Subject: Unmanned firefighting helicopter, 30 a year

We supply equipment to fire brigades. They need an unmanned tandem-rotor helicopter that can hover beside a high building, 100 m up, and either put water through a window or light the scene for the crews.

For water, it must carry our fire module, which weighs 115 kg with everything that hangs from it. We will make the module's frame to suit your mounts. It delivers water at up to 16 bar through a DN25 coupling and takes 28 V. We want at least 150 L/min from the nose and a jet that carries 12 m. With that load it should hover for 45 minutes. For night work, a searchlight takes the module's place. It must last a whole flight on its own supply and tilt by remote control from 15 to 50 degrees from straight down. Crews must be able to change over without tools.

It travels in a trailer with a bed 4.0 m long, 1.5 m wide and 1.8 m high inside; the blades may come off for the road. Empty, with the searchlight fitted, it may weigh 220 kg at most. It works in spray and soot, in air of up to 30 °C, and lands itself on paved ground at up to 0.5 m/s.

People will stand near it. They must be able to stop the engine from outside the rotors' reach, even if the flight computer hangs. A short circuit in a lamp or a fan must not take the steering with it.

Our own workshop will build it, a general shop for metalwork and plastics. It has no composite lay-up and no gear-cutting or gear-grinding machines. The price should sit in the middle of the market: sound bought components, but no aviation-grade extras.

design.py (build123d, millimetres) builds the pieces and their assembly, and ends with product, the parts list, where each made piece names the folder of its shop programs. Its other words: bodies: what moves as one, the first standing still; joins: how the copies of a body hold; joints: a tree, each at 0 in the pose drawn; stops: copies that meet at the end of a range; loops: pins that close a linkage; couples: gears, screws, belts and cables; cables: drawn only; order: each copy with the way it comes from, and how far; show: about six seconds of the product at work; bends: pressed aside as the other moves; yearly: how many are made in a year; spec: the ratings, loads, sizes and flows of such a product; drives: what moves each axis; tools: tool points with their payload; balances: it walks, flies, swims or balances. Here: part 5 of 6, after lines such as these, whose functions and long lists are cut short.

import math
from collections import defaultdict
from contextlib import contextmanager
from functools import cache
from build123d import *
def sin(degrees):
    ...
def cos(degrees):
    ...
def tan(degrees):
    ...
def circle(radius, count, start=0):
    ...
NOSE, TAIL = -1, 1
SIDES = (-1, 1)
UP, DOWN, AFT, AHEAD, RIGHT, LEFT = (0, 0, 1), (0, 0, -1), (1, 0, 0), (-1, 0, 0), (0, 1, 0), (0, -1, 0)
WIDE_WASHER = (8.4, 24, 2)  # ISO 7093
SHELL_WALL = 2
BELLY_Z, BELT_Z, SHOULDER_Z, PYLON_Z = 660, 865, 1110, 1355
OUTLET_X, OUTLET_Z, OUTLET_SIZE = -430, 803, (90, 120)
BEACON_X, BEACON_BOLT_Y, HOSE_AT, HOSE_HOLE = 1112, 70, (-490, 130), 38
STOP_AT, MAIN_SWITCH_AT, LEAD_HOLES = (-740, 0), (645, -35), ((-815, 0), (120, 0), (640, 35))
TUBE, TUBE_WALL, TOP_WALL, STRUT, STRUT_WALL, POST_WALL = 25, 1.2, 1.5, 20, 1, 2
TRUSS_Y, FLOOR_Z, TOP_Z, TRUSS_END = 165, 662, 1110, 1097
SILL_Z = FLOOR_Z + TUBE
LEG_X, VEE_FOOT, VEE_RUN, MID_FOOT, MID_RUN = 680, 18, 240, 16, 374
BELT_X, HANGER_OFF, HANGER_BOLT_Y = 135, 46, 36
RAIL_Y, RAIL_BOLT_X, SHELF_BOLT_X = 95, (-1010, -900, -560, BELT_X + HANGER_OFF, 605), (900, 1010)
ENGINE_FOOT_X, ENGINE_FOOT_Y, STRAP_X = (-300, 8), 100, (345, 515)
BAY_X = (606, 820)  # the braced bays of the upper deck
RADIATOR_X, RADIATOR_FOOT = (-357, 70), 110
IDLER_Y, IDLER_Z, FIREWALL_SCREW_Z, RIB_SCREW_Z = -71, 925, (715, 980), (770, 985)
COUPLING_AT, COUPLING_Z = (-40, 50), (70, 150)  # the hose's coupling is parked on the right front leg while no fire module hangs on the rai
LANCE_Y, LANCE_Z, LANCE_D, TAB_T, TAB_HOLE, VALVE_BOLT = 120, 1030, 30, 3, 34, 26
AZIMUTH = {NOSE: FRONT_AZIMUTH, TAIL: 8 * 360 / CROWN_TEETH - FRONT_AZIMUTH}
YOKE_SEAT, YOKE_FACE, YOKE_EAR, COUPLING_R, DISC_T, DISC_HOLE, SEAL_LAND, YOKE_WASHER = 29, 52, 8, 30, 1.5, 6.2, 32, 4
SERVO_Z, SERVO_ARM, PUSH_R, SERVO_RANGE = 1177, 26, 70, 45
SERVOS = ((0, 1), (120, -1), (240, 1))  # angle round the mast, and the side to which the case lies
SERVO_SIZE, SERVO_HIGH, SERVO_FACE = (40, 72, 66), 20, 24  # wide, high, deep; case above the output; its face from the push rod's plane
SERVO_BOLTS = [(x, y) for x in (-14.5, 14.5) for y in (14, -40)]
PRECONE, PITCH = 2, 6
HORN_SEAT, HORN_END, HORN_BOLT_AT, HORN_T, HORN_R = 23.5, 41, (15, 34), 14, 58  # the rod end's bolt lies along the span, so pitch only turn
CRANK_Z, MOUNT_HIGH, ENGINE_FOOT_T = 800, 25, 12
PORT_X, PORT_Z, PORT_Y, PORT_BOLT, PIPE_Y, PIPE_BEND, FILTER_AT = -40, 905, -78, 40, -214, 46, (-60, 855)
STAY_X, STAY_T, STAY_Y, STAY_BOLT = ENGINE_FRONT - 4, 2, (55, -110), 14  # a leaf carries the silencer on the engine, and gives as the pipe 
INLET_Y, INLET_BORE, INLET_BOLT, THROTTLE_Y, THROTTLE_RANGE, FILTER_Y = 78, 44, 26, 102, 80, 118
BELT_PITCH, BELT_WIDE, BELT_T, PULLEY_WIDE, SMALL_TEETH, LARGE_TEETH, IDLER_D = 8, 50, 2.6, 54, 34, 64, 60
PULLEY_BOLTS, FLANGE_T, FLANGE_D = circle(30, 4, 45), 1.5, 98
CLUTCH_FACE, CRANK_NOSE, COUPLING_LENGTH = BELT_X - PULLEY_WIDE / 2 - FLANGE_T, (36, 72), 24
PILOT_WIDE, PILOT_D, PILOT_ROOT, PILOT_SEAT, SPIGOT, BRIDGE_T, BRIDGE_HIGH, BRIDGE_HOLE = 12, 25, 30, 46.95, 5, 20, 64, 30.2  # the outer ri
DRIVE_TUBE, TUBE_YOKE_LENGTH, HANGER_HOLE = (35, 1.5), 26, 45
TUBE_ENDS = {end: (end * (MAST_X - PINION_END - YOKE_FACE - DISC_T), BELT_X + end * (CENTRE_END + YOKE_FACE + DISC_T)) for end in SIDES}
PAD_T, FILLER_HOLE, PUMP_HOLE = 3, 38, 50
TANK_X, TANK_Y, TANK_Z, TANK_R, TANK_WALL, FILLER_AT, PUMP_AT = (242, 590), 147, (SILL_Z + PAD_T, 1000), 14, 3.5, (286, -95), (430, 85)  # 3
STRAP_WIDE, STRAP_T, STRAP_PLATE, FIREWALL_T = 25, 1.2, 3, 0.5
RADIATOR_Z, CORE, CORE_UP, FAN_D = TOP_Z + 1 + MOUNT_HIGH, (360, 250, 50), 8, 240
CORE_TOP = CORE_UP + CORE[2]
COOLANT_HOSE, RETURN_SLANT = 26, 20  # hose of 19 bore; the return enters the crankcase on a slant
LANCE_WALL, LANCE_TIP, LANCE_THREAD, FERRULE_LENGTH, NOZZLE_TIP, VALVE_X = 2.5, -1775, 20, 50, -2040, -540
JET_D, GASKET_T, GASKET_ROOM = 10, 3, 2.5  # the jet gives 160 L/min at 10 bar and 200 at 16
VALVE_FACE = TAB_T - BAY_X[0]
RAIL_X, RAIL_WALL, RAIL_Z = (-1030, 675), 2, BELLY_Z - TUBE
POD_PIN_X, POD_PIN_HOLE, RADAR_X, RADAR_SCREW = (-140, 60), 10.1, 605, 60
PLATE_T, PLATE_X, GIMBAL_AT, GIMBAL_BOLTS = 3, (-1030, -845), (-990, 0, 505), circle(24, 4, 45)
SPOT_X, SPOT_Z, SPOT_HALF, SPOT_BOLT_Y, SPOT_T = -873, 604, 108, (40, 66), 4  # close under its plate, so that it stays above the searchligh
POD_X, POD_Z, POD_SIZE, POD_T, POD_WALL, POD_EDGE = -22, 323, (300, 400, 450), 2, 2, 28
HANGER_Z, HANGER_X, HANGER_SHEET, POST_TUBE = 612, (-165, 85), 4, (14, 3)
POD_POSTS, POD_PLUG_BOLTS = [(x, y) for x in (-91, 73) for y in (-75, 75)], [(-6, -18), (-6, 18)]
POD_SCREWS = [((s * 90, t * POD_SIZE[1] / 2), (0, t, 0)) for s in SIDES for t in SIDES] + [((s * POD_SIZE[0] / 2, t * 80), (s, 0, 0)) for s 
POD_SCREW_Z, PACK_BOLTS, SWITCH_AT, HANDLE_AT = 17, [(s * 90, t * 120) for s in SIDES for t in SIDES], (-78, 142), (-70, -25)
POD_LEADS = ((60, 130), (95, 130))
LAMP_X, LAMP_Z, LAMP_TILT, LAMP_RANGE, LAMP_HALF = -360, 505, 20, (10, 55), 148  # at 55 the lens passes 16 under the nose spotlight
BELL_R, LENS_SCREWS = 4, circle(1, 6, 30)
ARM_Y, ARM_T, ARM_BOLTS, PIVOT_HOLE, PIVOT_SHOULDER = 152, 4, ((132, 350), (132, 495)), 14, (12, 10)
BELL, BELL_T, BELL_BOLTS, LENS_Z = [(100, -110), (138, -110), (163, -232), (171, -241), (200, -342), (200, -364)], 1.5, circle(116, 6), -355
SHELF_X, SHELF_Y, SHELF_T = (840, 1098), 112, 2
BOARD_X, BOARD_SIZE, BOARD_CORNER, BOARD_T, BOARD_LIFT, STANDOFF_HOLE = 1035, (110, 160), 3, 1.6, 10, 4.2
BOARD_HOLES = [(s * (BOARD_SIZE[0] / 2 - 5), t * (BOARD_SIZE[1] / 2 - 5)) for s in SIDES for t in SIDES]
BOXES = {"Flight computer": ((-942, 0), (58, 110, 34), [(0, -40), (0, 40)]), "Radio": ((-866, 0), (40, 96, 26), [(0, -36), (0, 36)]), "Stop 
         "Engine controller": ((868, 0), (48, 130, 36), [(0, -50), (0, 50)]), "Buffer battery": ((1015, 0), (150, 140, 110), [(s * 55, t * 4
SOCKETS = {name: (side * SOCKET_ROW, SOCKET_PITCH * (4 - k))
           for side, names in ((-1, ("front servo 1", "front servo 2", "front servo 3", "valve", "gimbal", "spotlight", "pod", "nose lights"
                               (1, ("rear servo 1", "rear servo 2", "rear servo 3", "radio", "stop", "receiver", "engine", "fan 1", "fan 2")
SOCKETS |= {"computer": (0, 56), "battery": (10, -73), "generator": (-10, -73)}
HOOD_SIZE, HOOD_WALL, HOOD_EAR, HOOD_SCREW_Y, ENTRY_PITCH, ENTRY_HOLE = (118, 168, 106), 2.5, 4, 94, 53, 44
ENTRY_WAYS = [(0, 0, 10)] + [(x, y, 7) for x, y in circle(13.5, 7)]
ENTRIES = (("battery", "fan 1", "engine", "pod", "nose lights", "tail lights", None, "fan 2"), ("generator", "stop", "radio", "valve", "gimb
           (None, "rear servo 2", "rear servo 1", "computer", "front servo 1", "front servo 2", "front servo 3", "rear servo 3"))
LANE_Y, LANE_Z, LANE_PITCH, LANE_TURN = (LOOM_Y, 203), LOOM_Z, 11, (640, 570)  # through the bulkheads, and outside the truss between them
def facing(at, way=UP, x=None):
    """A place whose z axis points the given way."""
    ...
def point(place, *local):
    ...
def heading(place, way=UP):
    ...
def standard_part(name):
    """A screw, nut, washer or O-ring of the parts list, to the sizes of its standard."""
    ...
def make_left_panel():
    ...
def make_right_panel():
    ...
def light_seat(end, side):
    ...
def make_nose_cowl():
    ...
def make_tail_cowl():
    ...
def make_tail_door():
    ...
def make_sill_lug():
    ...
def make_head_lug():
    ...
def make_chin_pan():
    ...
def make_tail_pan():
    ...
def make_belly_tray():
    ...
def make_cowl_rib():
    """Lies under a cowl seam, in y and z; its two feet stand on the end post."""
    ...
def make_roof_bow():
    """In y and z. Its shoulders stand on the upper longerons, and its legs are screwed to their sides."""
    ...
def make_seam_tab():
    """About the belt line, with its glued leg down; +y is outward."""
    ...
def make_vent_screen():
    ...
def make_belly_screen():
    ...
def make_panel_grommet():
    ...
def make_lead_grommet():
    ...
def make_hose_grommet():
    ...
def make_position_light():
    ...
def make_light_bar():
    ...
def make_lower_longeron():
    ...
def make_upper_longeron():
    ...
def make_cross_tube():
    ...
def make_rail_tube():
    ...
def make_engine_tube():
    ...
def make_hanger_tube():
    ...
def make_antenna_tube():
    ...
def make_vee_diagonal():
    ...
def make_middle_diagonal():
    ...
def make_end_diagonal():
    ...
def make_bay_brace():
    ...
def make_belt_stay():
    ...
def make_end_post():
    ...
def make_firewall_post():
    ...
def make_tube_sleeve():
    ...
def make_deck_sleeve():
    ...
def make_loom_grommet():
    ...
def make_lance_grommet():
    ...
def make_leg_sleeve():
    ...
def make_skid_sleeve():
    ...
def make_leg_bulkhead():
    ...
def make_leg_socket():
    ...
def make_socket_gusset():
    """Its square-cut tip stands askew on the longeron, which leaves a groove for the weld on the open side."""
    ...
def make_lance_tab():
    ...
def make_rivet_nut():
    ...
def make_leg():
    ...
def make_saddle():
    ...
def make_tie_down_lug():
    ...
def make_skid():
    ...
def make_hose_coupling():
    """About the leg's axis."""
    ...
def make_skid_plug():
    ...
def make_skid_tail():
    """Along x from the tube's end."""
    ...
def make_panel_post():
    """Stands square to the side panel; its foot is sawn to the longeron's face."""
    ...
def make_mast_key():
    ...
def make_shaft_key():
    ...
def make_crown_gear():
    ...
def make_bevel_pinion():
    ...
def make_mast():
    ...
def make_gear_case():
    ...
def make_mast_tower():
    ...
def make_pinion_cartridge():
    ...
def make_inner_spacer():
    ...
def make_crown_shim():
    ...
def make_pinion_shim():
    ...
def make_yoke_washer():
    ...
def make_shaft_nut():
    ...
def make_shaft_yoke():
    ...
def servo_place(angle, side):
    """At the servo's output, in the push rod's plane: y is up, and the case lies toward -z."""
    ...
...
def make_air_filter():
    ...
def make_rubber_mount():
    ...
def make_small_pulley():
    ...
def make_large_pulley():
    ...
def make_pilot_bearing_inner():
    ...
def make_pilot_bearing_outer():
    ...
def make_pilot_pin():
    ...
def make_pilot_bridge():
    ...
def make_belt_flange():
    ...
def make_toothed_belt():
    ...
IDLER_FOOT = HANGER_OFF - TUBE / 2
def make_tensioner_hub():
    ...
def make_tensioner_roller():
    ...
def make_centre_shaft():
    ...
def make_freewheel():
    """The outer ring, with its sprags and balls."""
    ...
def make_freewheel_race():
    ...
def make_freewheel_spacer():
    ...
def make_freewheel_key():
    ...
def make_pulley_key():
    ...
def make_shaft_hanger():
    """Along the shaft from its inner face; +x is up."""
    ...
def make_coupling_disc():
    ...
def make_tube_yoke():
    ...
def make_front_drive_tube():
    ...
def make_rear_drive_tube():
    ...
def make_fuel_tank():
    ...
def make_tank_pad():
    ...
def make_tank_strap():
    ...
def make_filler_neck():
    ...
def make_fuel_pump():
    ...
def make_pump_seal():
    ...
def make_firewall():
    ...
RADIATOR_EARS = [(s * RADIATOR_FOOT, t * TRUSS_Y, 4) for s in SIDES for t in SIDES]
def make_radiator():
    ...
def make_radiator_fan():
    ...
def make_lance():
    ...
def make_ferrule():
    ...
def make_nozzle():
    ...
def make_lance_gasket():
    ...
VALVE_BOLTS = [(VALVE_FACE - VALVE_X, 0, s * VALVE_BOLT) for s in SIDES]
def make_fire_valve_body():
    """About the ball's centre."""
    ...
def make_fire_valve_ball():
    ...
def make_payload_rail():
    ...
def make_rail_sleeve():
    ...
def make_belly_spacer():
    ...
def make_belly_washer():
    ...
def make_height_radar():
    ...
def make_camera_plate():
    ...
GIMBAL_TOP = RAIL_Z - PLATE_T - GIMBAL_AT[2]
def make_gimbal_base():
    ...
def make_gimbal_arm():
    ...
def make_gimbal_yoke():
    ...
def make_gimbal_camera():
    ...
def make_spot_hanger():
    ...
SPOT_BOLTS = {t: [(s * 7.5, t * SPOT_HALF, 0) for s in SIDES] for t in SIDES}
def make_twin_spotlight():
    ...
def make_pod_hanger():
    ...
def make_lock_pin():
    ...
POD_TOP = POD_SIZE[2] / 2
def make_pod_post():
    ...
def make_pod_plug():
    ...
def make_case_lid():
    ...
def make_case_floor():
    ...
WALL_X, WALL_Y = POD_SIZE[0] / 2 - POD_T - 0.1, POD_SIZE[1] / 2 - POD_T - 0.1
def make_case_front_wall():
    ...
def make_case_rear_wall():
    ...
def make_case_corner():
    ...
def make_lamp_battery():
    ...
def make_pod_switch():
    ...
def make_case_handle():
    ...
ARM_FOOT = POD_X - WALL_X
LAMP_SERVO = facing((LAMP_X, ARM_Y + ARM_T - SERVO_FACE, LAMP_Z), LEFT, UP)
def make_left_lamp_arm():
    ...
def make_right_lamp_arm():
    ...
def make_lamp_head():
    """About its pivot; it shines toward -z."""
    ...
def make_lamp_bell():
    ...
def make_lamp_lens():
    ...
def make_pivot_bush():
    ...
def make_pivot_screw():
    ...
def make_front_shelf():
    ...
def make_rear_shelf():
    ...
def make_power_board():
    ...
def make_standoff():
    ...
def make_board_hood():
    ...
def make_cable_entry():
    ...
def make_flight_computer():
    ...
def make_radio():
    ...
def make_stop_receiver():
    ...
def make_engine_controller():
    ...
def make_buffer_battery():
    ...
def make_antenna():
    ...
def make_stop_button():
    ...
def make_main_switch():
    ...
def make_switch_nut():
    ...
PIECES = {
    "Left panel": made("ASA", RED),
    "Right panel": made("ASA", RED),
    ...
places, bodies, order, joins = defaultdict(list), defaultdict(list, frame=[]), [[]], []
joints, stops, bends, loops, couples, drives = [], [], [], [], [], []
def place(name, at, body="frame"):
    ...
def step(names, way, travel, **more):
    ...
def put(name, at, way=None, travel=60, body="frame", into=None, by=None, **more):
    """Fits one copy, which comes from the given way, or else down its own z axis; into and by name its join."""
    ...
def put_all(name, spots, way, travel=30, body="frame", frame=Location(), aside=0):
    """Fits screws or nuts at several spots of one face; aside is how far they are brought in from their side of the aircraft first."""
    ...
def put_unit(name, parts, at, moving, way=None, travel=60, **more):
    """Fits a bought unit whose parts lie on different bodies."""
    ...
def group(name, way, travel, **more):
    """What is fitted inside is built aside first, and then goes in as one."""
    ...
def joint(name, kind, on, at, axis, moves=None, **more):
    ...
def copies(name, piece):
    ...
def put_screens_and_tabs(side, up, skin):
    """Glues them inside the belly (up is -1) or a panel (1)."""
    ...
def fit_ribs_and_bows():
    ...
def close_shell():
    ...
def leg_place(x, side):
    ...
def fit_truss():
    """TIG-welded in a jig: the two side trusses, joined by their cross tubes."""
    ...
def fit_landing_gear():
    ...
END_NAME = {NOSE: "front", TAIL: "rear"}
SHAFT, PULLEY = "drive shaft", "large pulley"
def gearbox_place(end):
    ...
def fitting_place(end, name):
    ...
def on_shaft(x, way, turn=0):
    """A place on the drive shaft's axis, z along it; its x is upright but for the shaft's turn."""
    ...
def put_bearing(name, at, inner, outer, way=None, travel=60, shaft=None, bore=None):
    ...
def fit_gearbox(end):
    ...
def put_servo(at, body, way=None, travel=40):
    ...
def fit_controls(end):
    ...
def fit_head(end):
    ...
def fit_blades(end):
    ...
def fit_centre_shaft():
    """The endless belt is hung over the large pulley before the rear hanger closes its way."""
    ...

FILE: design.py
def fit_engine():
    crank, drum = Pos(0, 0, CRANK_Z), facing((CLUTCH_FACE, 0, CRANK_Z), AFT, UP)
    put_all("Rubber mount", [(x, y, SILL_Z + 1) for x, y, _ in ENGINE_FEET], UP)
    with group("engine", None, 0, path=[[0, 0, 2], [-150, 0, 0], [0, 0, 480]]):
        by = [place("Engine", crank), place("Engine crank", crank, "engine")]
        step(by, UP, 60)
        clutch = [place(name, drum, body) for name, body in (("Clutch", "engine"), ("Clutch drum", "clutch"), ("Clutch coupling", "clutch"))]
        step(clutch, AFT, 60)
        put("Belt flange", drum, body="clutch")
        put("Exhaust stay", facing((STAY_X - STAY_T, 0, OUTLET_Z), AFT, RIGHT), AHEAD)
        put_all("Short screw M8", [(x - STAY_T, y, z) for x, y, z in STAY_BOLTS], AHEAD, frame=crank)
        throttle = put_unit("Throttle", ("body", "plate"), crank * INLET, ("frame", "throttle"))
        put_all("Screw M6x16", [(x, y, 6) for x, y in INLET_BOLTS], UP, 70, frame=crank * INLET)
    put_all("Engine screw", ENGINE_FEET, UP, 450, frame=crank)
    with group("small pulley", None, 0, path=[[190, 0, 0], [0, 0, 450]]):
        small = put("Small pulley", drum * Pos(0, 0, FLANGE_T), body="clutch")
        for z, way in ((SPIGOT, AHEAD), (PULLEY_WIDE - PILOT_WIDE, AFT)):
            put_bearing("Pilot bearing", drum * Pos(0, 0, FLANGE_T + z), "frame", "clutch", way, bore=small)
    put("Belt flange", drum * Pos(0, 0, FLANGE_T + PULLEY_WIDE), body="clutch", path=[[140, 0, 0], [0, 0, 450]])
    for x, y in PULLEY_BOLTS:
        put("Pulley screw", drum * Pos(x, y, 2 * FLANGE_T + PULLEY_WIDE), body="clutch", path=[[170, 0, 0], [0, 0, 450]])
    idler = facing((BELT_X, IDLER_Y, IDLER_Z), AFT)
    roller = put_unit("Tensioner", ("hub", "roller"), idler, ("frame", "tensioner"), path=[[-65, 0, 0], [0, -250, 0]])[1]
    put("Tensioner screw", idler * Pos(0, 0, IDLER_FOOT + TUBE))
    put("Exhaust", crank, LEFT, 570)
    put_all("Engine screw", [(x, y - 8, z) for x, y, z in PORT_BOLTS], LEFT, 220, frame=crank)
    put("Short screw M8", crank * facing((STAY_X, *SILENCER_BOLT[1:]), AFT), path=[[30, 0, 0], [0, 0, 400]])
    put("Air filter", facing((FILTER_AT[0], FILTER_Y, FILTER_AT[1]), RIGHT), travel=160, into=throttle[0], by="clamp")
    for name, at in (("engine", crank), ("tensioner", idler)):
        joint(name, "hinge", "frame", at.position, AFT)
    joint("clutch", "hinge", "engine", drum.position, AFT, holds_by=clutch[:2])
    joint("throttle", "hinge", "frame", (FILTER_AT[0], THROTTLE_Y, FILTER_AT[1]), AFT, range=[0, THROTTLE_RANGE])
    couples.append({"follows": "engine", "drive": SHAFT, "between": [small, "Large pulley-1"], "belt": "Toothed belt-1"})
    couples.append({"follows": "tensioner", "drive": "engine", "between": [roller, small], "belt": "Toothed belt-1", "crossed": True})
    # 80 N m at 6500 rpm, through 64:34 and 3:1, less 7% for belt, gears and generator. The ratings are those of both rotors together, at 1150 rpm.
    # With 115 kg in place of the pod and a full tank, 301 kg hover on 340 N m, at a blade loading of 0.11 and 12 deg of collective.
    drives.append({"joint": "front rotor", "by": by, "rated": 370, "peak": 420, "speed": 6900, "brake": False})
    drives.append({"joint": "throttle", "by": throttle, "rated": 0.5, "peak": 1.5, "speed": 600, "brake": False})


def fit_tank():
    wall = BELT_X + HANGER_OFF + TUBE / 2
    put("Firewall", facing((wall, 0, 0), AFT, RIGHT), path=[[120, 0, 0], [0, 0, 450]])
    put_all("Sheet screw", [(wall + FIREWALL_T, s * IDLER_Y, z) for s in SIDES for z in FIREWALL_SCREW_Z], AFT, 100)
    bridge = facing((wall + FIREWALL_T, 0, CRANK_Z), AFT, RIGHT)
    with group("pilot bridge", None, 0, path=[[160, 0, 0], [0, 0, 450]]):
        plate = put("Pilot bridge", bridge)
        put("Pilot pin", bridge, into=plate, by="weld")
    for s in SIDES:
        put("Bridge screw", facing((wall - TUBE, s * IDLER_Y, CRANK_Z), AHEAD), path=[[-70, 0, 0], [0, math.copysign(72, s * IDLER_Y), 0], [22, 0, 0], [0, 0, 400]])
    for k, x in enumerate(STRAP_X):
        put("Tank pad", Pos(x, 0, SILL_Z), travel=450, into=f"Cross tube-{k + 1}", by="glue")
    tank = put("Fuel tank", Location(), travel=480)
    for x in STRAP_X:
        put("Tank strap", Pos(x, 0, 0), in_place="wound")
    put_all("Short screw M8", [(x, s * TRUSS_Y, SILL_Z + 1 + STRAP_PLATE) for x in STRAP_X for s in SIDES], UP, 196, aside=150)
    seal = put("Pump seal", Pos(*PUMP_AT, TANK_Z[1] - TANK_WALL), travel=15, into=tank, by="snap")
    put("Fuel pump", Pos(*PUMP_AT, TANK_Z[1]), travel=350, into=seal, by="press")
    put("Filler neck", Pos(*FILLER_AT, TANK_Z[1] + PAD_T), travel=130, into=tank, by="clamp")


def bolt_disc(at):
    """A disc on a tube's yoke, from whose face at looks into the tube."""
    ears = at * Rot(0, 0, 90)
    put("Coupling disc", at * Pos(0, 0, -DISC_T), heading(at, DOWN), 20, SHAFT)
    put_all("Coupling bolt", [(s * COUPLING_R, 0, YOKE_EAR) for s in SIDES], UP, 25, SHAFT, ears)
    put_all("Lock nut M6", [(s * COUPLING_R, 0, -DISC_T) for s in SIDES], DOWN, 15, SHAFT, ears)


def tube_faces(end):
    return [on_shaft(x, way) for x, way in zip(TUBE_ENDS[end], (-end, end))]


def fit_drive_tube(end):
    faces = tube_faces(end)
    with group(f"{END_NAME[end]} drive tube", None, 0, path=[[13 * end, 0, 0], [0, 0, -9], [1200 * end, 0, 0]]):
        tube = put(f"{END_NAME[end].title()} drive tube", faces[0] * Pos(0, 0, TUBE_YOKE_LENGTH), body=SHAFT)
        for at in faces:
            put("Tube yoke", at * Rot(0, 0, 90), heading(at, DOWN), 30, SHAFT, tube, "weld")
        for at in faces:
            bolt_disc(at)


def close_couplings(end):
    for at in tube_faces(end):
        put_all("Coupling bolt", [(s * COUPLING_R, 0, 0) for s in SIDES], UP, 25, SHAFT, at)
        for s in SIDES:
            put("Lock nut M6", at * facing((s * COUPLING_R, 0, -DISC_T - YOKE_EAR), DOWN), body=SHAFT, path=[heading(at, (0, 0, -12)), [0, -70, 0], [0, 0, 250]])


def fit_radiators():
    for n, x in enumerate(RADIATOR_X):
        at, fan = Pos(x, 0, RADIATOR_Z) * Rot(0, 0, 180 * (n == 0)), f"fan {n + 1}"
        put_all("Rubber mount", [(u, v, -MOUNT_HIGH) for u, v, _ in RADIATOR_EARS], UP, frame=at)
        by = [place("Radiator", at), place("Radiator fan", at, fan)]
        step(by, UP, 120)
        put_all("Short screw M8", RADIATOR_EARS, UP, frame=at)
        joint(fan, "hinge", "frame", at.position, UP)
        drives.append({"joint": fan, "by": by, "rated": 0.45, "peak": 0.6, "speed": 20400, "brake": False})


def fit_shelves():
    for end, name in ((NOSE, "Front shelf"), (TAIL, "Rear shelf")):
        with group(name.lower(), None, 0, path=[[0, 0, 30], [300 * end, 0, 0]]):
            plate = put(name, Pos(0, 0, SILL_Z))
            for box, ((u, v), _, screws) in BOXES.items():
                if u * end > 0:
                    put(box, Pos(u, v, SILL_Z + SHELF_T))
                    put_all("Screw M4x10", [(u + x, v + y, SILL_Z) for x, y in screws], DOWN)
            if end == NOSE:
                for x, y in BOARD_HOLES:
                    put("Standoff", Pos(x - BOARD_X, y, SILL_Z), DOWN, 20, into=plate, by="press")
                put("Power board", Pos(-BOARD_X, 0, SILL_Z + BOARD_LIFT))
                put_all("Board screw", [(x - BOARD_X, y, SILL_Z + BOARD_LIFT + BOARD_T) for x, y in BOARD_HOLES], UP)
                at = Pos(-BOARD_X, 0, SILL_Z + SHELF_T)
                for s in SIDES:
                    put("Clinch nut", at * facing((0, s * HOOD_SCREW_Y, -SHELF_T), DOWN), travel=10, into=plate, by="press")
                hood = put("Board hood", at)
                put_all("Screw M4x10", [(0, s * HOOD_SCREW_Y, HOOD_EAR) for s in SIDES], UP, 120, frame=at)
                for k in (-1, 0, 1):
                    put("Cable entry", at * Pos(0, k * ENTRY_PITCH, HOOD_SIZE[2] - HOOD_WALL), travel=15, into=hood, by="snap")


def fit_belly():
    with group("belly", DOWN, 260):
        tray = put("Belly tray", Location())
        for side in SIDES:
            put_screens_and_tabs(side, -1, tray)
        for name, at in (("Stop button", STOP_AT), ("Main switch", MAIN_SWITCH_AT)):
            put(name, facing((*at, BELLY_Z), DOWN))
            put("Switch nut", Pos(*at, FLOOR_Z))
        put("Hose grommet", Pos(*HOSE_AT, BELLY_Z), travel=15, into=tray, by="snap")
        for at in LEAD_HOLES:
            put("Lead grommet", Pos(*at, BELLY_Z), travel=15, into=tray, by="snap")
    for side in SIDES:
        with group(f"rail {len(places['Payload rail']) + 1}", DOWN, 60):
            put("Payload rail", Pos(0, side * RAIL_Y, RAIL_Z + TUBE / 2))
            put_all("Rail sleeve", [(x, side * RAIL_Y, FLOOR_Z) for x in RAIL_BOLT_X], UP)
    gimbal, under = Pos(GIMBAL_AT), RAIL_Z - PLATE_T
    with group("camera plate", DOWN, 60):
        put("Camera plate", Pos(0, 0, under))
        parts = put_unit("Gimbal", ("base", "arm", "yoke", "camera"), gimbal, ("frame", "camera pan", "camera roll", "camera tilt"), DOWN)
        put_all("Screw M4x10", [(x, y, GIMBAL_TOP + PLATE_T) for x, y in GIMBAL_BOLTS], UP, frame=gimbal)
        for turn in (0, 180):
            put("Spot hanger", Pos(SPOT_X, 0, 0) * Rot(0, 0, turn), DOWN)
        put_all("Screw M6x16", [(SPOT_X, s * y, under - SPOT_T) for y in SPOT_BOLT_Y for s in SIDES], DOWN)
        put_all("Lock nut M6", [(SPOT_X, s * y, RAIL_Z) for y in SPOT_BOLT_Y for s in SIDES], UP)
    for k, (name, on, axis, reach) in enumerate((("pan", "frame", UP, [-170, 170]), ("roll", "camera pan", AFT, [-30, 30]), ("tilt", "camera roll", RIGHT, [-90, 30]))):
        joint(f"camera {name}", "hinge", on, GIMBAL_AT, axis, range=reach)
        drives.append({"joint": f"camera {name}", "by": parts[k:k + 2], "rated": 0.3, "peak": 0.6, "speed": 90, "brake": False})
    for x in RAIL_BOLT_X:
        put_all("Rail bolt", [(x, s * RAIL_Y, under if x < PLATE_X[1] else RAIL_Z) for s in SIDES], DOWN, 80)
    for x in SHELF_BOLT_X:
        put_all("Belly spacer", [(x, s * RAIL_Y, BELLY_Z) for s in SIDES], DOWN)
        put_all("Belly washer", [(x, s * RAIL_Y, BELLY_Z) for s in SIDES], DOWN)
        put_all("Shelf bolt", [(x, s * RAIL_Y, BELLY_Z - WIDE_WASHER[2]) for s in SIDES], DOWN, 60)
    for x in RAIL_BOLT_X + SHELF_BOLT_X:
        put_all("Lock nut M8", [(x, s * RAIL_Y, SILL_Z + SHELF_T * (abs(x) > SHELF_X[0])) for s in SIDES], UP, 210)
    put("Twin spotlight", Pos(SPOT_X, 0, SPOT_Z), DOWN)
    for side in SIDES:
        put_all("Screw M5x12", [(SPOT_X + x, y + side * SPOT_T, SPOT_Z) for x, y, _ in SPOT_BOLTS[side]], (0, side, 0))
    put("Height radar", Pos(RADAR_X, RAIL_Y, RAIL_Z), DOWN)
    put_all("Sheet screw", [(RADAR_X + s * RADAR_SCREW, RAIL_Y, RAIL_Z - 3) for s in SIDES], DOWN, 60)


def fit_lance():
    valve = Pos(VALVE_X, LANCE_Y, LANCE_Z)
    by = put_unit("Fire valve", ("body", "ball"), valve, ("frame", "fire valve"), path=[[20, 0, 0], [0, 0, 200]])
    put_all("Screw M6x12", [(x - TAB_T, y, z) for x, y, z in VALVE_BOLTS], AHEAD, 40, frame=valve)
    put("Lance grommet", facing((-BAY_X[1], LANCE_Y, LANCE_Z), AFT), travel=15, into="Lance tab-2", by="snap")
    root = facing((VALVE_FACE + LANCE_THREAD, LANCE_Y, LANCE_Z), AHEAD)
    put("Lance gasket", root * Pos(0, 0, -(GASKET_T + GASKET_ROOM) / 2), travel=40)
    put("Lance", root, travel=700)
    joint("fire valve", "hinge", "frame", valve.position, RIGHT, range=[0, 90])
    drives.append({"joint": "fire valve", "by": by, "rated": 10, "peak": 15, "speed": 22.5, "brake": True})


def fit_nozzle():
    tip = facing((LANCE_TIP + LANCE_THREAD, LANCE_Y, LANCE_Z), AHEAD)
    with group("ferrule", AHEAD, 60):
        put("Ferrule", tip)
        put("Lance gasket", tip * Pos(0, 0, LANCE_THREAD + (GASKET_ROOM - GASKET_T) / 2), AFT, 30)
    with group("nozzle", AHEAD, 60):
        put("Nozzle", tip * Pos(0, 0, FERRULE_LENGTH))
        put("Nozzle O-ring", tip * Pos(0, 0, FERRULE_LENGTH - 1.5), AFT, 20)


def fit_pod():
    case, lamp = Pos(POD_X, 0, POD_Z), Pos(LAMP_X, 0, LAMP_Z) * Rot(0, LAMP_TILT, 0)
    lid, floor = case * Pos(0, 0, POD_TOP), case * Pos(0, 0, -POD_TOP) * Rot(180, 0, 0)

    def screw_on(tray):
        for at, way in POD_SCREWS:
            put("Screw M4x10", tray * facing((*at, -POD_SCREW_Z), way), travel=20)

    def put_wall(name, at):
        wall = put(name, at)
        for spot, way in POD_SCREWS:
            for s in SIDES if min(way) < 0 else ():
                inside = Vector(*spot, s * (POD_TOP - POD_SCREW_Z)) - Vector(way) * (POD_T + 0.1 + POD_WALL)
                put("Clinch nut", at * facing(inside, -Vector(way)), travel=10, into=wall, by="press")
        return wall

    def bolt_arm(side):
        put_all("Screw M6x16", [(ARM_FOOT - ARM_T, side * y, z) for y, z in ARM_BOLTS], AHEAD, 20)
        put_all("Lock nut M6", [(ARM_FOOT + POD_WALL, side * y, z) for y, z in ARM_BOLTS], AFT, 20)

    with group("lighting pod", None, 0, path=[[0, 0, -30], [120, 0, 0], [0, -1000, 0]]):
        walls = [put_wall("Case front wall", case)]
        put("Pod switch", case * facing((SWITCH_AT[0], -WALL_Y, SWITCH_AT[1]), LEFT, UP), into=walls[0], by="snap")
        for at in POD_LEADS:
            put("Lead grommet", case * facing((SHELL_WALL - WALL_X, *at), AHEAD), travel=15, into=walls[0], by="snap")
        put("Case handle", case * facing((-WALL_X, *HANDLE_AT), AHEAD, UP))
        put_all("Screw M5x12", [(POD_WALL - WALL_X, HANDLE_AT[0], HANDLE_AT[1] + s * 48) for s in SIDES], AFT, frame=case)
        with group("lamp drive", AHEAD, 40):
            put("Right lamp arm", Location())
            by = put_servo(LAMP_SERVO, "lamp tilt")
            put_all("Servo screw", [(x, y, ARM_T - SERVO_FACE) for x, y in SERVO_BOLTS], UP, frame=LAMP_SERVO)
        bolt_arm(1)
        with group("searchlight", LEFT, 450):
            put("Lamp head", lamp, body="lamp tilt", into=by[1], by="press")
            put("Lamp bell", lamp, heading(lamp, DOWN), 60, "lamp tilt")
            put_all("Screw M5x12", [(x, y, BELL[0][1] - BELL_T) for x, y in BELL_BOLTS], DOWN, 300, "lamp tilt", lamp)
            put("Lamp lens", lamp, heading(lamp, DOWN), 40, "lamp tilt")
            for x, y in LENS_SCREWS:
                put("Screw M4x10", lamp * facing((BELL[-1][0] * x, BELL[-1][0] * y, LENS_Z), (x, y, 0)), travel=20, body="lamp tilt")
        with group("lamp bearing", LEFT, 120):
            put("Pivot bush", facing((LAMP_X, -ARM_Y - ARM_T, LAMP_Z), LEFT), travel=20, into=put("Left lamp arm", Location()), by="press")
        bolt_arm(-1)
        put("Pivot screw", facing((LAMP_X, -LAMP_HALF - PIVOT_SHOULDER[1], LAMP_Z), LEFT), body="lamp tilt")
        with group("rear wall", AFT, 320):
            walls.append(put_wall("Case rear wall", case * Rot(0, 0, 180)))
        with group("case floor", DOWN, 300):
            put("Case floor", floor)
            put("Lamp battery", case * Pos(0, 0, POD_T - POD_TOP))
            put_all("Screw M6x12", [(*at, 0) for at in PACK_BOLTS], UP, frame=floor)
        screw_on(floor)
        for turn, s, t in ((0, -1, -1), (90, 1, -1), (180, 1, 1), (270, -1, 1)):
            put("Case corner", case * Pos(s * POD_SIZE[0] / 2, t * POD_SIZE[1] / 2, 0) * Rot(0, 0, turn), (0, t, 0), 60, into=walls[t > 0], by="glue")
        with group("case lid", UP, 60):
            put("Case lid", lid)
            put("Pod plug", lid * Pos(POD_PLUG_BOLTS[0][0], 0, 0))
            put_all("Screw M5x12", [(*at, -POD_T) for at in POD_PLUG_BOLTS], DOWN, frame=lid)
            put_all("Pod post", [(*at, 0) for at in POD_POSTS], UP, frame=lid)
            put("Pod hanger", Location())
            put_all("Post bolt", [(POD_X + x, y, HANGER_Z + HANGER_SHEET) for x, y in POD_POSTS], UP, 90)
            put_all("Lock nut M6", [(*at, -POD_T) for at in POD_POSTS], DOWN, frame=lid)
        screw_on(lid)
    for k, side in enumerate(SIDES):
        for x in POD_PIN_X:
            put("Lock pin", facing((x, side * (RAIL_Y + TUBE / 2 + 0.4 + HANGER_SHEET), RAIL_Z + TUBE / 2), (0, side, 0)), travel=180, into=f"Payload rail-{k + 1}", by="snap")  # two balls, freed by its button, lock it
    joint("lamp tilt", "hinge", "frame", lamp.position, RIGHT, range=[a - LAMP_TILT for a in LAMP_RANGE])
    drives.append({"joint": "lamp tilt", "by": by, "rated": 15, "peak": 25, "speed": 150, "brake": False})


# ---------------------------------------------------------------- cables and hoses; they are tied to the truss every 150 mm and sleeved beside the exhaust

cables = []


def cable(d, *corners, finish="black rubber", last="frame", bend=3.2):
    """A cable along straight runs with round bends; its end lies on the body last."""
    points = [Vector(*c) for c in corners]
    ways = [(b - a).normalized() for a, b in zip(points, points[1:])]
    through = [(points[0], ways[0])]
    for before, here, after, u, v in zip(points, points[1:], points[2:], ways, ways[1:]):
        cut = min(bend * d * tan(u.get_angle(v) / 2), 0.48 * (1 + (before is points[0])) * (here - before).length, 0.48 * (1 + (after is points[-1])) * (after - here).length)
        through += [(here - u * cut, u), (here + v * cut, v)] if cut > 0.5 else [(here, v)]
    through.append((points[-1], ways[-1]))
    cables.append({"d": d, "finish": finish, "through": [[last if k == len(through) - 1 else "frame", list(p), list(w)] for k, (p, w) in enumerate(through)]})


def lane(side, k, start, end):
    """The corners of one of the seven cables of a side's loom, from x = start to x = end."""
    dy, dz = ([(0, 0)] + circle(LANE_PITCH, 6))[k]
    y = lambda x: LANE_Y[abs(x) <= LANE_TURN[1]]
    turns = sorted((s * x for x in LANE_TURN for s in SIDES if min(start, end) < s * x < max(start, end)), reverse=start > end)
    return [(x, side * (y(x) + dy), LANE_Z + dz) for x in (start, *turns, end)]


def socket(name, z):
    """From a socket of the power board through the hood's roof up to the height z."""
    (x, y), top = SOCKETS[name], SILL_Z + BOARD_LIFT + BOARD_T
    k, entry = next((k, names) for k, names in enumerate(ENTRIES, -1) if name in names)
    u, v, _ = ENTRY_WAYS[entry.index(name)]
    return [(x - BOARD_X, y, top), (x - BOARD_X, y, top + 20), (u - BOARD_X, v + k * ENTRY_PITCH, top + 74), (u - BOARD_X, v + k * ENTRY_PITCH, z)]


def box_socket(name, side, z, k=0):
    """From one of the eight ways of a box's socket up to the height z."""
    (x, y), (_, wide, high), _ = BOXES[name]
    dx, dy = ([(0, 0)] + circle(6, 7))[k]
    return [(x + dx, y + side * wide / 4 + dy, SILL_Z + SHELF_T + high + 8), (x + dx, y + side * wide / 4 + dy, z)]


def from_bay(lead, side, k, end):
    """A lead from an end bay into the loom, and along it to x = end."""
    x, _, z = lead[-1]
    run = lane(side, k, math.copysign(745, x), end)
    return [*lead, (math.copysign(825, x), run[0][1], z), *run]


def servo_lead(end, n):
    """From a servo's plug down past the gearbox."""
    box, (angle, side) = gearbox_place(end), SERVOS[n - 1]
    plug = box * servo_place(angle, side) * Pos(0, -30, -SERVO_FACE - SERVO_SIZE[2] - 7)
    x, y = ((195, 70), (150, 88), (150, -88))[n - 1]
    return [point(plug), point(plug, 0, 0, -22), point(box, x, math.copysign(126 if n == 1 else 150, y), 97), point(box, x, y, 97), point(box, x, y, -190)]


def lay_cables():
    heavy = "#b3261e rubber"
    for n in (1, 2, 3):
        front, rear = servo_lead(NOSE, n), servo_lead(TAIL, n)
        cable(6, *socket(f"front servo {n}", 880 + 8 * n), (*front[-1][:2], 880 + 8 * n), *front[-2::-1])
        run = from_bay(socket(f"rear servo {n}", 816 + 8 * n), 1, n, 745)
        cable(6, *run, (800, run[-1][1], 800 + 8 * n), (*rear[-1][:2], 800 + 8 * n), *rear[-2::-1])
    # supply
    cable(10, *from_bay(socket("generator", 840), -1, 3, -347), (-347, -130, CRANK_Z), (-347, -84, CRANK_Z), finish=heavy)
    cable(10, *from_bay(socket("battery", 855), -1, 0, 745), *from_bay(box_socket("Buffer battery", -1, 850), -1, 0, 700)[2::-1], finish=heavy)
    cable(10, *from_bay(box_socket("Buffer battery", 1, 865), -1, 2, -300), (-300, -135, 780), (-300, -135, CRANK_Z + 112), (-300, -33, CRANK_Z + 112), finish=heavy)
    cable(7, *from_bay(socket("engine", 828), -1, 1, 745), *from_bay(box_socket("Engine controller", -1, 765, 1), -1, 1, 700)[2::-1])
    cable(7, *socket("computer", 850), *box_socket("Flight computer", -1, 850)[::-1])
    cable(5, *socket("radio", 822), *box_socket("Radio", -1, 822)[::-1])
    cable(5, *socket("receiver", 816), *box_socket("Stop receiver", -1, 816)[::-1])
    cable(5, *socket("stop", 846), (*STOP_AT, 846), (*STOP_AT, BELLY_Z + 42))
    cable(4, *box_socket("Buffer battery", -1, 825, 4), (MAIN_SWITCH_AT[0] + 40, MAIN_SWITCH_AT[1], 825), (*MAIN_SWITCH_AT, 790), (*MAIN_SWITCH_AT, BELLY_Z + 42))
    # engine
    cable(9, *from_bay(box_socket("Engine controller", -1, 780, 4), -1, 4, 88), (88, -130, 705), (88, -130, 960), (-30, -130, 960), (-30, -62, 960))
    motor = point(Pos(0, 0, CRANK_Z) * INLET, -58, 60, THROTTLE_Y - INLET_Y)
    cable(5, *from_bay(box_socket("Engine controller", 1, 772, 4), 1, 6, motor[0]), (*motor[:2], LANE_Z - 9.5), motor)
    cable(5, *box_socket("Engine controller", 1, 950, 1), (640, 95, 950), (600, 95, 1045), (PUMP_AT[0] + 33, 95, 1045), (PUMP_AT[0] + 18, 95, 1030), (PUMP_AT[0] + 18, 95, TANK_Z[1] + 5))
    for k, x in enumerate(RADIATOR_X):
        y, riser, edge, high = 58 + 9 * k, x - CORE[0] / 2 - 18, x - FAN_D / 2 - 4.5, RADIATOR_Z + CORE_TOP + 26
        cable(6, *socket(f"fan {k + 1}", 868 + 7 * k), (-690, y, 868 + 7 * k), (-690, y, 1122), (riser, y, 1122), (riser, 0, high), (edge, 0, high))
    # sensors
    for end in SIDES:
        pickup, foot = fitting_place(end, "Speed pickup") * Pos(0, 0, 18), (end * BAY_X[1], 0, TOP_Z + 6)
        ends = ([(end * 790, -55, 900), (end * 790, -55, foot[2]), (end * 790, -20, foot[2]), (foot[0] - end * 5.7, -5.7, foot[2])],
                [(*point(pickup, 0, 0, 16)[:2], 900), point(pickup, 0, 0, 16), point(pickup)])
        for k, tail in enumerate(ends):
            lead = box_socket("Flight computer", 1, 784 + 5 * k + 10 * (end > 0), 1 + k + 2 * (end > 0))
            run = lead + [(*tail[0][:2], lead[-1][2] + 45)] if end == NOSE else from_bay(lead, 1, 4 + k, 745) + [(790, 100, 850)]
            cable(4, *run, *tail)
    gimbal, pod, radar = LEAD_HOLES
    cable(4, *from_bay(box_socket("Flight computer", 1, 806, 6), 1, 0, radar[0]), (*radar, LANE_Z), (*radar, 612), (radar[0], RAIL_Y - 33, 612))
    # lights
    lamps = {(end, side): [point(light_seat(end, side), 0, 0, z) for z in (-8, -50)] for end in SIDES for side in SIDES}
    cable(3, *socket("nose lights", 820), (-1150, -70, 840), *lamps[NOSE, -1][::-1])
    cable(3, *[Vector(p) + Vector(0, 0, 3) for p in lamps[NOSE, -1]], *lamps[NOSE, 1][::-1])
    cable(4, *from_bay(socket("tail lights", 818), -1, 5, 800), (1125, -130, 725), (BEACON_X + 8, -25, 725), (BEACON_X, 0, 705), (BEACON_X, 0, BELLY_Z))
    cable(3, (BEACON_X, 2.8, BELLY_Z), (BEACON_X, 2.8, 720), (1130, 60, 860), *lamps[TAIL, 1][::-1])
    cable(3, *[Vector(p) + Vector(0, 0, 3) for p in lamps[TAIL, 1]], *lamps[TAIL, -1][::-1])
    # payload
    spot, *ways = [(gimbal[0] + x, y) for x, y in circle(2.4, 3)]
    for lead, (x, y) in zip((box_socket("Radio", 1, 760), socket("gimbal", 828)), ways):
        cable(4, *lead, (x, y, lead[-1][2]), (x, y, 646), (GIMBAL_AT[0], y, 646), (GIMBAL_AT[0], y, RAIL_Z - PLATE_T))
    cable(4, *socket("spotlight", 834), (*spot, 834), (*spot, SPOT_Z - 30))
    cable(5, *socket("valve", 860), (-800, 70, 860), (-800, 70, 940), (VALVE_X, LANCE_Y - 60, 940), (VALVE_X, LANCE_Y - 60, LANCE_Z - 28))
    plug = POD_X + POD_PLUG_BOLTS[0][0]
    cable(6, *from_bay(socket("pod", 866), -1, 6, pod[0]), (*pod, LANE_Z - 9.5), (*pod, 639), (plug, 0, 639), (plug, 0, POD_Z + POD_TOP + 72))
    pack, lamp = POD_Z - POD_TOP + POD_T + 260, Pos(LAMP_X, 0, LAMP_Z) * Rot(0, LAMP_TILT, 0)
    cable(6, (plug, 0, POD_Z + POD_TOP), (plug, 0, pack))
    switch = Vector(POD_X + SWITCH_AT[0], 17.1 - WALL_Y, POD_Z + SWITCH_AT[1])
    cable(4, switch, (switch.X, -110, switch.Z), (switch.X, -110, pack))
    (y, z), (v, w) = ((y, POD_Z + z) for y, z in POD_LEADS)
    cable(8, (-100, y, pack), (-100, y, z), (-205, y, z), (-205, y, 610), point(lamp, 0, y, 105), point(lamp, 0, y, 68), last="lamp tilt")
    servo = point(LAMP_SERVO, 0, -30, -SERVO_FACE - SERVO_SIZE[2] - 7)
    cable(6, (-100, v, pack), (-100, v, w), (-225, v, w), (-225, 255, w), (servo[0], 255, servo[2]), servo)
    # fuel, coolant and water
    cable(12, (*PUMP_AT, TANK_Z[1] + 20), (*PUMP_AT, 1062), (330, 105, 1062), (FILTER_AT[0], 105, 1062), (FILTER_AT[0], 105, 925), (FILTER_AT[0], 62, 925))
    hose, tank = {"finish": "#23406e rubber"}, RADIATOR_Z + 4
    cable(COOLANT_HOSE, (-215, 62, 940), (-215, 136, 950), (-300, 136, 1080), (-300, 136, tank), **hose)
    cable(COOLANT_HOSE, (RADIATOR_X[0] + CORE[0] / 2, -136, tank + 19), (RADIATOR_X[1] - CORE[0] / 2, -136, tank + 19), **hose)
    cable(COOLANT_HOSE, (12, 136, tank), (12, 136, CRANK_Z + 136 * tan(RETURN_SLANT)), (12, 70 * cos(RETURN_SLANT), CRANK_Z + 70 * sin(RETURN_SLANT)), **hose)
    clip = leg_place(-LEG_X, 1) * Pos(*COUPLING_AT, COUPLING_Z[1])
    cable(32, (HOSE_AT[0], LANCE_Y, LANCE_Z - 70), (*HOSE_AT, 800), (*HOSE_AT, 575), (-670, 420, 500), point(clip, -14, 0, 190), point(clip, 0, 0, 60), point(clip))

def fit_all():
    fit_truss()
    fit_shelves()
    fit_belly()
    fit_landing_gear()
    fit_centre_shaft()
    fit_engine()
    fit_tank()
    for end in (NOSE, TAIL):
        fit_drive_tube(end)
        fit_gearbox(end)
        close_couplings(end)
        put("Antenna", Pos(end * BAY_X[1], 0, TOP_Z + 1))
        fit_controls(end)
        fit_head(end)
    fit_lance()
    fit_radiators()
    fit_ribs_and_bows()
    close_shell()
    fit_nozzle()
    for end in (NOSE, TAIL):
        fit_blades(end)
    fit_pod()
    lay_cables()


def flying(turn, collective, sideways=0, lengthwise=0):
    """The joint angles with the front rotor at this turn, and both rotors at this collective and cyclic pitch; each disc follows its swashplate."""
    pose = {"front rotor": turn, "fan 1": 3 * turn, "fan 2": 3 * turn}
    for end in SIDES:
        azimuth = AZIMUTH[end] - end * turn
        pose[f"{END_NAME[end]} teeter"] = round(sideways * sin(azimuth) + lengthwise * cos(azimuth), 1)
        for n, (angle, _) in enumerate(SERVOS, 1):
            rise = HORN_R * (sin(collective) - sin(PITCH)) + end * PUSH_R * (sin(sideways) * sin(angle) + sin(lengthwise) * cos(angle))
            pose[f"{END_NAME[end]} servo {n}"] = round(math.degrees(math.asin(rise / SERVO_ARM)), 1)
    return pose


def one_turn(start, collective, sideways, lengthwise, others):
    """A turn of the rotors in eight steps, while the other joints go from one value to another."""
    return [{"move": {**flying(start + 45 * k, collective, sideways, lengthwise), **{name: a + (b - a) * k / 8 for name, (a, b) in others.items()}}, "seconds": 0.25, "steady": True} for k in range(1, 9)]


if __name__ == "__main__":
    fit_all()
    assembly = Compound(children=[
        *copies("Left panel", make_left_panel()),  # Left panel
        *copies("Right panel", make_right_panel()),  # Right panel
        *copies("Nose cowl", make_nose_cowl()),  # Nose cowl
        *copies("Tail cowl", make_tail_cowl()),  # Tail cowl
        *copies("Tail door", make_tail_door()),  # Tail door
        *copies("Sill lug", make_sill_lug()),  # Sill lug
        *copies("Head lug", make_head_lug()),  # Head lug
        *copies("Belly tray", make_belly_tray()),  # Belly tray
        *copies("Chin pan", make_chin_pan()),  # Chin pan
        *copies("Tail pan", make_tail_pan()),  # Tail pan
        *copies("Cowl rib", make_cowl_rib()),  # Cowl rib
        *copies("Roof bow", make_roof_bow()),  # Roof bow
        *copies("Seam tab", make_seam_tab()),  # Seam tab
        *copies("Vent screen", make_vent_screen()),  # Vent screen
        *copies("Belly screen", make_belly_screen()),  # Belly screen
        *copies("Panel grommet", make_panel_grommet()),  # Panel grommet
        *copies("Lead grommet", make_lead_grommet()),  # Lead grommet
        *copies("Hose grommet", make_hose_grommet()),  # Hose grommet
        *copies("Panel screw", standard_part("Panel screw")),  # Panel screw
        *copies("Seam screw", standard_part("Seam screw")),  # Seam screw
        *copies("Rib screw", standard_part("Rib screw")),  # Rib screw
        *copies("Position light", make_position_light()),  # Position light
        *copies("Light bar", make_light_bar()),  # Light bar
        *copies("Lower longeron", make_lower_longeron()),  # Lower longeron
        *copies("Upper longeron", make_upper_longeron()),  # Upper longeron
        *copies("Cross tube", make_cross_tube()),  # Cross tube
        *copies("Rail tube", make_rail_tube()),  # Rail tube
        *copies("Engine tube", make_engine_tube()),  # Engine tube
        *copies("Hanger tube", make_hanger_tube()),  # Hanger tube
        *copies("Antenna tube", make_antenna_tube()),  # Antenna tube
        *copies("Vee diagonal", make_vee_diagonal()),  # Vee diagonal
        *copies("Middle diagonal", make_middle_diagonal()),  # Middle diagonal
        *copies("End diagonal", make_end_diagonal()),  # End diagonal
        *copies("Bay brace", make_bay_brace()),  # Bay brace
        *copies("Belt stay", make_belt_stay()),  # Belt stay
        *copies("End post", make_end_post()),  # End post
        *copies("Firewall post", make_firewall_post()),  # Firewall post
        *copies("Leg bulkhead", make_leg_bulkhead()),  # Leg bulkhead
        *copies("Leg socket", make_leg_socket()),  # Leg socket
        *copies("Socket gusset", make_socket_gusset()),  # Socket gusset
        *copies("Lance tab", make_lance_tab()),  # Lance tab
        *copies("Panel post", make_panel_post()),  # Panel post
        *copies("Tube sleeve", make_tube_sleeve()),  # Tube sleeve
        *copies("Deck sleeve", make_deck_sleeve()),  # Deck sleeve
        *copies("Loom grommet", make_loom_grommet()),  # Loom grommet
        *copies("Lance grommet", make_lance_grommet()),  # Lance grommet
        *copies("Rivet nut", make_rivet_nut()),  # Rivet nut
        *copies("Leg", make_leg()),  # Leg
        *copies("Saddle", make_saddle()),  # Saddle
        *copies("Tie down lug", make_tie_down_lug()),  # Tie down lug
        *copies("Skid", make_skid()),  # Skid
        *copies("Leg sleeve", make_leg_sleeve()),  # Leg sleeve
        *copies("Skid sleeve", make_skid_sleeve()),  # Skid sleeve
        *copies("Skid plug", make_skid_plug()),  # Skid plug
        *copies("Skid tail", make_skid_tail()),  # Skid tail
        *copies("Hose coupling", make_hose_coupling()),  # Hose coupling
        *copies("Leg bolt", standard_part("Leg bolt")),  # Leg bolt
        *copies("Saddle bolt", standard_part("Saddle bolt")),  # Saddle bolt
        *copies("Lock nut M5", standard_part("Lock nut M5")),  # Lock nut M5
        *copies("Lock nut M6", standard_part("Lock nut M6")),  # Lock nut M6
        *copies("Lock nut M8", standard_part("Lock nut M8")),  # Lock nut M8
        *copies("Lock nut M10", standard_part("Lock nut M10")),  # Lock nut M10
        *copies("Gear case", make_gear_case()),  # Gear case
        *copies("Mast tower", make_mast_tower()),  # Mast tower
        *copies("Pinion cartridge", make_pinion_cartridge()),  # Pinion cartridge
        *copies("Deck plate", make_deck_plate()),  # Deck plate
        *copies("Mast", make_mast()),  # Mast
        *copies("Crown gear", make_crown_gear()),  # Crown gear
        *copies("Bevel pinion", make_bevel_pinion()),  # Bevel pinion
        *copies("Inner spacer", make_inner_spacer()),  # Inner spacer
        *copies("Crown shim", make_crown_shim()),  # Crown shim
        *copies("Pinion shim", make_pinion_shim()),  # Pinion shim
        *copies("Shaft yoke", make_shaft_yoke()),  # Shaft yoke
        *copies("Mast key", make_mast_key()),  # Mast key
        *copies("Shaft key", make_shaft_key()),  # Shaft key
        *copies("Bearing 6205 inner", make_bearing_6205_inner()),  # Bearing 6205 inner
        *copies("Bearing 6205 outer", make_bearing_6205_outer()),  # Bearing 6205 outer
        *copies("Taper bearing inner", make_taper_bearing_inner()),  # Taper bearing inner
        *copies("Taper bearing outer", make_taper_bearing_outer()),  # Taper bearing outer
        *copies("Lift bearing inner", make_lift_bearing_inner()),  # Lift bearing inner
        *copies("Lift bearing outer", make_lift_bearing_outer()),  # Lift bearing outer
        *copies("Mast circlip", make_mast_circlip()),  # Mast circlip
        *copies("Tower circlip", make_tower_circlip()),  # Tower circlip
        *copies("Mast seal", make_mast_seal()),  # Mast seal
        *copies("Pinion seal", make_pinion_seal()),  # Pinion seal
        *copies("Tower O-ring", standard_part("Tower O-ring")),  # Tower O-ring
        *copies("Cartridge O-ring", standard_part("Cartridge O-ring")),  # Cartridge O-ring
        *copies("Mast nut", make_mast_nut()),  # Mast nut
        *copies("Yoke washer", make_yoke_washer()),  # Yoke washer
        *copies("Shaft nut", make_shaft_nut()),  # Shaft nut
        *copies("Sight glass", make_sight_glass()),  # Sight glass
        *copies("Drain plug", make_drain_plug()),  # Drain plug
        *copies("Breather", make_breather()),  # Breather
        *copies("Speed pickup", make_speed_pickup()),  # Speed pickup
        *copies("Tower screw", standard_part("Tower screw")),  # Tower screw
        *copies("Cartridge screw", standard_part("Cartridge screw")),  # Cartridge screw
        *copies("Deck bolt", standard_part("Deck bolt")),  # Deck bolt
        *copies("Servo case", make_servo_case()),  # Servo case
        *copies("Servo output", make_servo_output()),  # Servo output
        *copies("Servo bracket", make_servo_bracket()),  # Servo bracket
        *copies("Servo arm", make_servo_arm()),  # Servo arm
        *copies("Servo screw", standard_part("Servo screw")),  # Servo screw
        *copies("Arm screw", standard_part("Arm screw")),  # Arm screw
        *copies("Bracket screw", standard_part("Bracket screw")),  # Bracket screw
        *copies("Anchor screw", standard_part("Anchor screw")),  # Anchor screw
        *copies("Rod end ball", make_rod_end_ball()),  # Rod end ball
        *copies("Rod end eye", make_rod_end_eye()),  # Rod end eye
        *copies("Fine rod end ball", make_rod_end_ball()),  # Fine rod end ball
        *copies("Fine rod end eye", make_rod_end_eye()),  # Fine rod end eye
        *copies("Rod end screw", standard_part("Rod end screw")),  # Rod end screw
        *copies("Push rod", make_push_rod()),  # Push rod
        *copies("Pitch rod", make_pitch_rod()),  # Pitch rod
        *copies("Jam nut", standard_part("Jam nut")),  # Jam nut
        *copies("Fine jam nut", standard_part("Fine jam nut")),  # Fine jam nut
        *copies("Swash ball inner", make_swash_ball_inner()),  # Swash ball inner
        *copies("Swash ball outer", make_swash_ball_outer()),  # Swash ball outer
        *copies("Swash bearing inner", make_swash_bearing_inner()),  # Swash bearing inner
        *copies("Swash bearing outer", make_swash_bearing_outer()),  # Swash bearing outer
        *copies("Ring circlip", make_ring_circlip()),  # Ring circlip
        *copies("Bore circlip", make_bore_circlip()),  # Bore circlip
        *copies("Turning ring", make_turning_ring()),  # Turning ring
        *copies("Fixed ring", make_fixed_ring()),  # Fixed ring
        *copies("Scissor arm", make_scissor_arm()),  # Scissor arm
        *copies("Scissor link", make_scissor_link()),  # Scissor link
        *copies("Scissor driver", make_scissor_driver()),  # Scissor driver
        *copies("Scissor anchor", make_scissor_anchor()),  # Scissor anchor
        *copies("Scissor bush", make_scissor_bush()),  # Scissor bush
        *copies("Scissor pin", make_scissor_pin()),  # Scissor pin
        *copies("Pin clip", make_pin_clip()),  # Pin clip
        *copies("Driver bolt", standard_part("Driver bolt")),  # Driver bolt
        *copies("Rotor hub", make_rotor_hub()),  # Rotor hub
        *copies("Teeter bush", make_teeter_bush()),  # Teeter bush
        *copies("Teeter liner", make_teeter_liner()),  # Teeter liner
        *copies("Teeter pin", make_teeter_pin()),  # Teeter pin
        *copies("Teeter stop", make_teeter_stop()),  # Teeter stop
        *copies("Teeter set screw", standard_part("Teeter set screw")),  # Teeter set screw
        *copies("Blade spindle", make_blade_spindle()),  # Blade spindle
        *copies("Blade grip", make_blade_grip()),  # Blade grip
        *copies("Pitch horn", make_pitch_horn()),  # Pitch horn
        *copies("Horn screw", standard_part("Horn screw")),  # Horn screw
        *copies("Needle bearing", make_needle_bearing()),  # Needle bearing
        *copies("Grip spacer", make_grip_spacer()),  # Grip spacer
        *copies("Thrust bearing seat", make_thrust_bearing_seat()),  # Thrust bearing seat
        *copies("Thrust bearing washer", make_thrust_bearing_washer()),  # Thrust bearing washer
        *copies("Thrust collar", make_thrust_collar()),  # Thrust collar
        *copies("Collar O-ring", standard_part("Collar O-ring")),  # Collar O-ring
        *copies("Rotor blade", make_rotor_blade()),  # Rotor blade
        *copies("Blade bolt", make_blade_bolt()),  # Blade bolt
        *copies("Drag bolt", make_drag_bolt()),  # Drag bolt
        *copies("Washer M12", standard_part("Washer M12")),  # Washer M12
        *copies("Lock nut M12", standard_part("Lock nut M12")),  # Lock nut M12
        *copies("Engine", make_engine()),  # Engine
        *copies("Engine crank", make_engine_crank()),  # Engine crank
        *copies("Clutch", make_clutch()),  # Clutch
        *copies("Clutch drum", make_clutch_drum()),  # Clutch drum
        *copies("Clutch coupling", make_clutch_coupling()),  # Clutch coupling
        *copies("Throttle body", make_throttle_body()),  # Throttle body
        *copies("Throttle plate", make_throttle_plate()),  # Throttle plate
        *copies("Exhaust", make_exhaust()),  # Exhaust
        *copies("Exhaust stay", make_exhaust_stay()),  # Exhaust stay
        *copies("Air filter", make_air_filter()),  # Air filter
        *copies("Rubber mount", make_rubber_mount()),  # Rubber mount
        *copies("Engine screw", standard_part("Engine screw")),  # Engine screw
        *copies("Short screw M8", standard_part("Short screw M8")),  # Short screw M8
        *copies("Small pulley", make_small_pulley()),  # Small pulley
        *copies("Large pulley", make_large_pulley()),  # Large pulley
        *copies("Belt flange", make_belt_flange()),  # Belt flange
        *copies("Pulley screw", standard_part("Pulley screw")),  # Pulley screw
        *copies("Pilot bearing inner", make_pilot_bearing_inner()),  # Pilot bearing inner
        *copies("Pilot bearing outer", make_pilot_bearing_outer()),  # Pilot bearing outer
        *copies("Pilot pin", make_pilot_pin()),  # Pilot pin
        *copies("Pilot bridge", make_pilot_bridge()),  # Pilot bridge
        *copies("Bridge screw", standard_part("Bridge screw")),  # Bridge screw
        *copies("Toothed belt", make_toothed_belt()),  # Toothed belt
        *copies("Tensioner hub", make_tensioner_hub()),  # Tensioner hub
        *copies("Tensioner roller", make_tensioner_roller()),  # Tensioner roller
        *copies("Tensioner screw", standard_part("Tensioner screw")),  # Tensioner screw
        *copies("Centre shaft", make_centre_shaft()),  # Centre shaft
        *copies("Freewheel", make_freewheel()),  # Freewheel
        *copies("Freewheel race", make_freewheel_race()),  # Freewheel race
        *copies("Freewheel spacer", make_freewheel_spacer()),  # Freewheel spacer
        *copies("Freewheel key", make_freewheel_key()),  # Freewheel key
        *copies("Pulley key", make_pulley_key()),  # Pulley key
        *copies("Shaft hanger", make_shaft_hanger()),  # Shaft hanger
        *copies("Hanger screw", standard_part("Hanger screw")),  # Hanger screw
        *copies("Coupling disc", make_coupling_disc()),  # Coupling disc
        *copies("Tube yoke", make_tube_yoke()),  # Tube yoke
        *copies("Front drive tube", make_front_drive_tube()),  # Front drive tube
        *copies("Rear drive tube", make_rear_drive_tube()),  # Rear drive tube
        *copies("Coupling bolt", standard_part("Coupling bolt")),  # Coupling bolt
        *copies("Fuel tank", make_fuel_tank()),  # Fuel tank
        *copies("Tank pad", make_tank_pad()),  # Tank pad
        *copies("Tank strap", make_tank_strap()),  # Tank strap
        *copies("Filler neck", make_filler_neck()),  # Filler neck
        *copies("Fuel pump", make_fuel_pump()),  # Fuel pump
        *copies("Pump seal", make_pump_seal()),  # Pump seal
        *copies("Firewall", make_firewall()),  # Firewall
        *copies("Sheet screw", standard_part("Sheet screw")),  # Sheet screw
        *copies("Radiator", make_radiator()),  # Radiator
        *copies("Radiator fan", make_radiator_fan()),  # Radiator fan
        *copies("Lance", make_lance()),  # Lance
        *copies("Ferrule", make_ferrule()),  # Ferrule
        *copies("Nozzle", make_nozzle()),  # Nozzle
        *copies("Lance gasket", make_lance_gasket()),  # Lance gasket
        *copies("Nozzle O-ring", standard_part("Nozzle O-ring")),  # Nozzle O-ring
        *copies("Fire valve body", make_fire_valve_body()),  # Fire valve body
        *copies("Fire valve ball", make_fire_valve_ball()),  # Fire valve ball
        *copies("Screw M6x12", standard_part("Screw M6x12")),  # Screw M6x12
        *copies("Screw M6x16", standard_part("Screw M6x16")),  # Screw M6x16
        *copies("Screw M5x12", standard_part("Screw M5x12")),  # Screw M5x12
        *copies("Screw M4x10", standard_part("Screw M4x10")),  # Screw M4x10
        *copies("Payload rail", make_payload_rail()),  # Payload rail
        *copies("Rail sleeve", make_rail_sleeve()),  # Rail sleeve
        *copies("Belly spacer", make_belly_spacer()),  # Belly spacer
        *copies("Belly washer", make_belly_washer()),  # Belly washer
        *copies("Rail bolt", standard_part("Rail bolt")),  # Rail bolt
        *copies("Shelf bolt", standard_part("Shelf bolt")),  # Shelf bolt
        *copies("Washer M8", standard_part("Washer M8")),  # Washer M8
        *copies("Height radar", make_height_radar()),  # Height radar
        *copies("Camera plate", make_camera_plate()),  # Camera plate
        *copies("Gimbal base", make_gimbal_base()),  # Gimbal base
        *copies("Gimbal arm", make_gimbal_arm()),  # Gimbal arm
        *copies("Gimbal yoke", make_gimbal_yoke()),  # Gimbal yoke
        *copies("Gimbal camera", make_gimbal_camera()),  # Gimbal camera
        *copies("Spot hanger", make_spot_hanger()),  # Spot hanger
        *copies("Twin spotlight", make_twin_spotlight()),  # Twin spotlight
        *copies("Pod hanger", make_pod_hanger()),  # Pod hanger
        *copies("Lock pin", make_lock_pin()),  # Lock pin
        *copies("Pod post", make_pod_post()),  # Pod post
        *copies("Post bolt", standard_part("Post bolt")),  # Post bolt
        *copies("Pod plug", make_pod_plug()),  # Pod plug
        *copies("Case lid", make_case_lid()),  # Case lid
        *copies("Case floor", make_case_floor()),  # Case floor
        *copies("Case front wall", make_case_front_wall()),  # Case front wall
        *copies("Case rear wall", make_case_rear_wall()),  # Case rear wall
        *copies("Clinch nut", standard_part("Clinch nut")),  # Clinch nut
        *copies("Case corner", make_case_corner()),  # Case corner
        *copies("Lamp battery", make_lamp_battery()),  # Lamp battery
        *copies("Pod switch", make_pod_switch()),  # Pod switch
        *copies("Case handle", make_case_handle()),  # Case handle
        *copies("Left lamp arm", make_left_lamp_arm()),  # Left lamp arm
        *copies("Right lamp arm", make_right_lamp_arm()),  # Right lamp arm
        *copies("Lamp head", make_lamp_head()),  # Lamp head
        *copies("Lamp bell", make_lamp_bell()),  # Lamp bell
        *copies("Lamp lens", make_lamp_lens()),  # Lamp lens
        *copies("Pivot bush", make_pivot_bush()),  # Pivot bush
        *copies("Pivot screw", make_pivot_screw()),  # Pivot screw
        *copies("Front shelf", make_front_shelf()),  # Front shelf
        *copies("Rear shelf", make_rear_shelf()),  # Rear shelf
        *copies("Power board", make_power_board()),  # Power board
        *copies("Standoff", make_standoff()),  # Standoff
        *copies("Board screw", standard_part("Board screw")),  # Board screw
        *copies("Board hood", make_board_hood()),  # Board hood
        *copies("Cable entry", make_cable_entry()),  # Cable entry
        *copies("Flight computer", make_flight_computer()),  # Flight computer
        *copies("Radio", make_radio()),  # Radio
        *copies("Stop receiver", make_stop_receiver()),  # Stop receiver
        *copies("Engine controller", make_engine_controller()),  # Engine controller
        *copies("Buffer battery", make_buffer_battery()),  # Buffer battery
        *copies("Antenna", make_antenna()),  # Antenna
        *copies("Stop button", make_stop_button()),  # Stop button
        *copies("Main switch", make_main_switch()),  # Main switch
        *copies("Switch nut", make_switch_nut()),  # Switch nut
    ])

product = {
    "name": "Tandem-rotor firefighting helicopter",
    "yearly": 30,
    "balances": True,
    "pieces": {name: piece if "bought" in piece else {"folder": name.lower().replace(" ", "_"), **piece} for name, piece in PIECES.items()},
    # Screws, studs and set screws in tapped holes are set with thread locker, which the joins leave out
    "bodies": bodies, "joins": joins, "joints": joints, "stops": stops, "bends": bends, "loops": loops, "couples": couples, "drives": drives, "order": order[0],
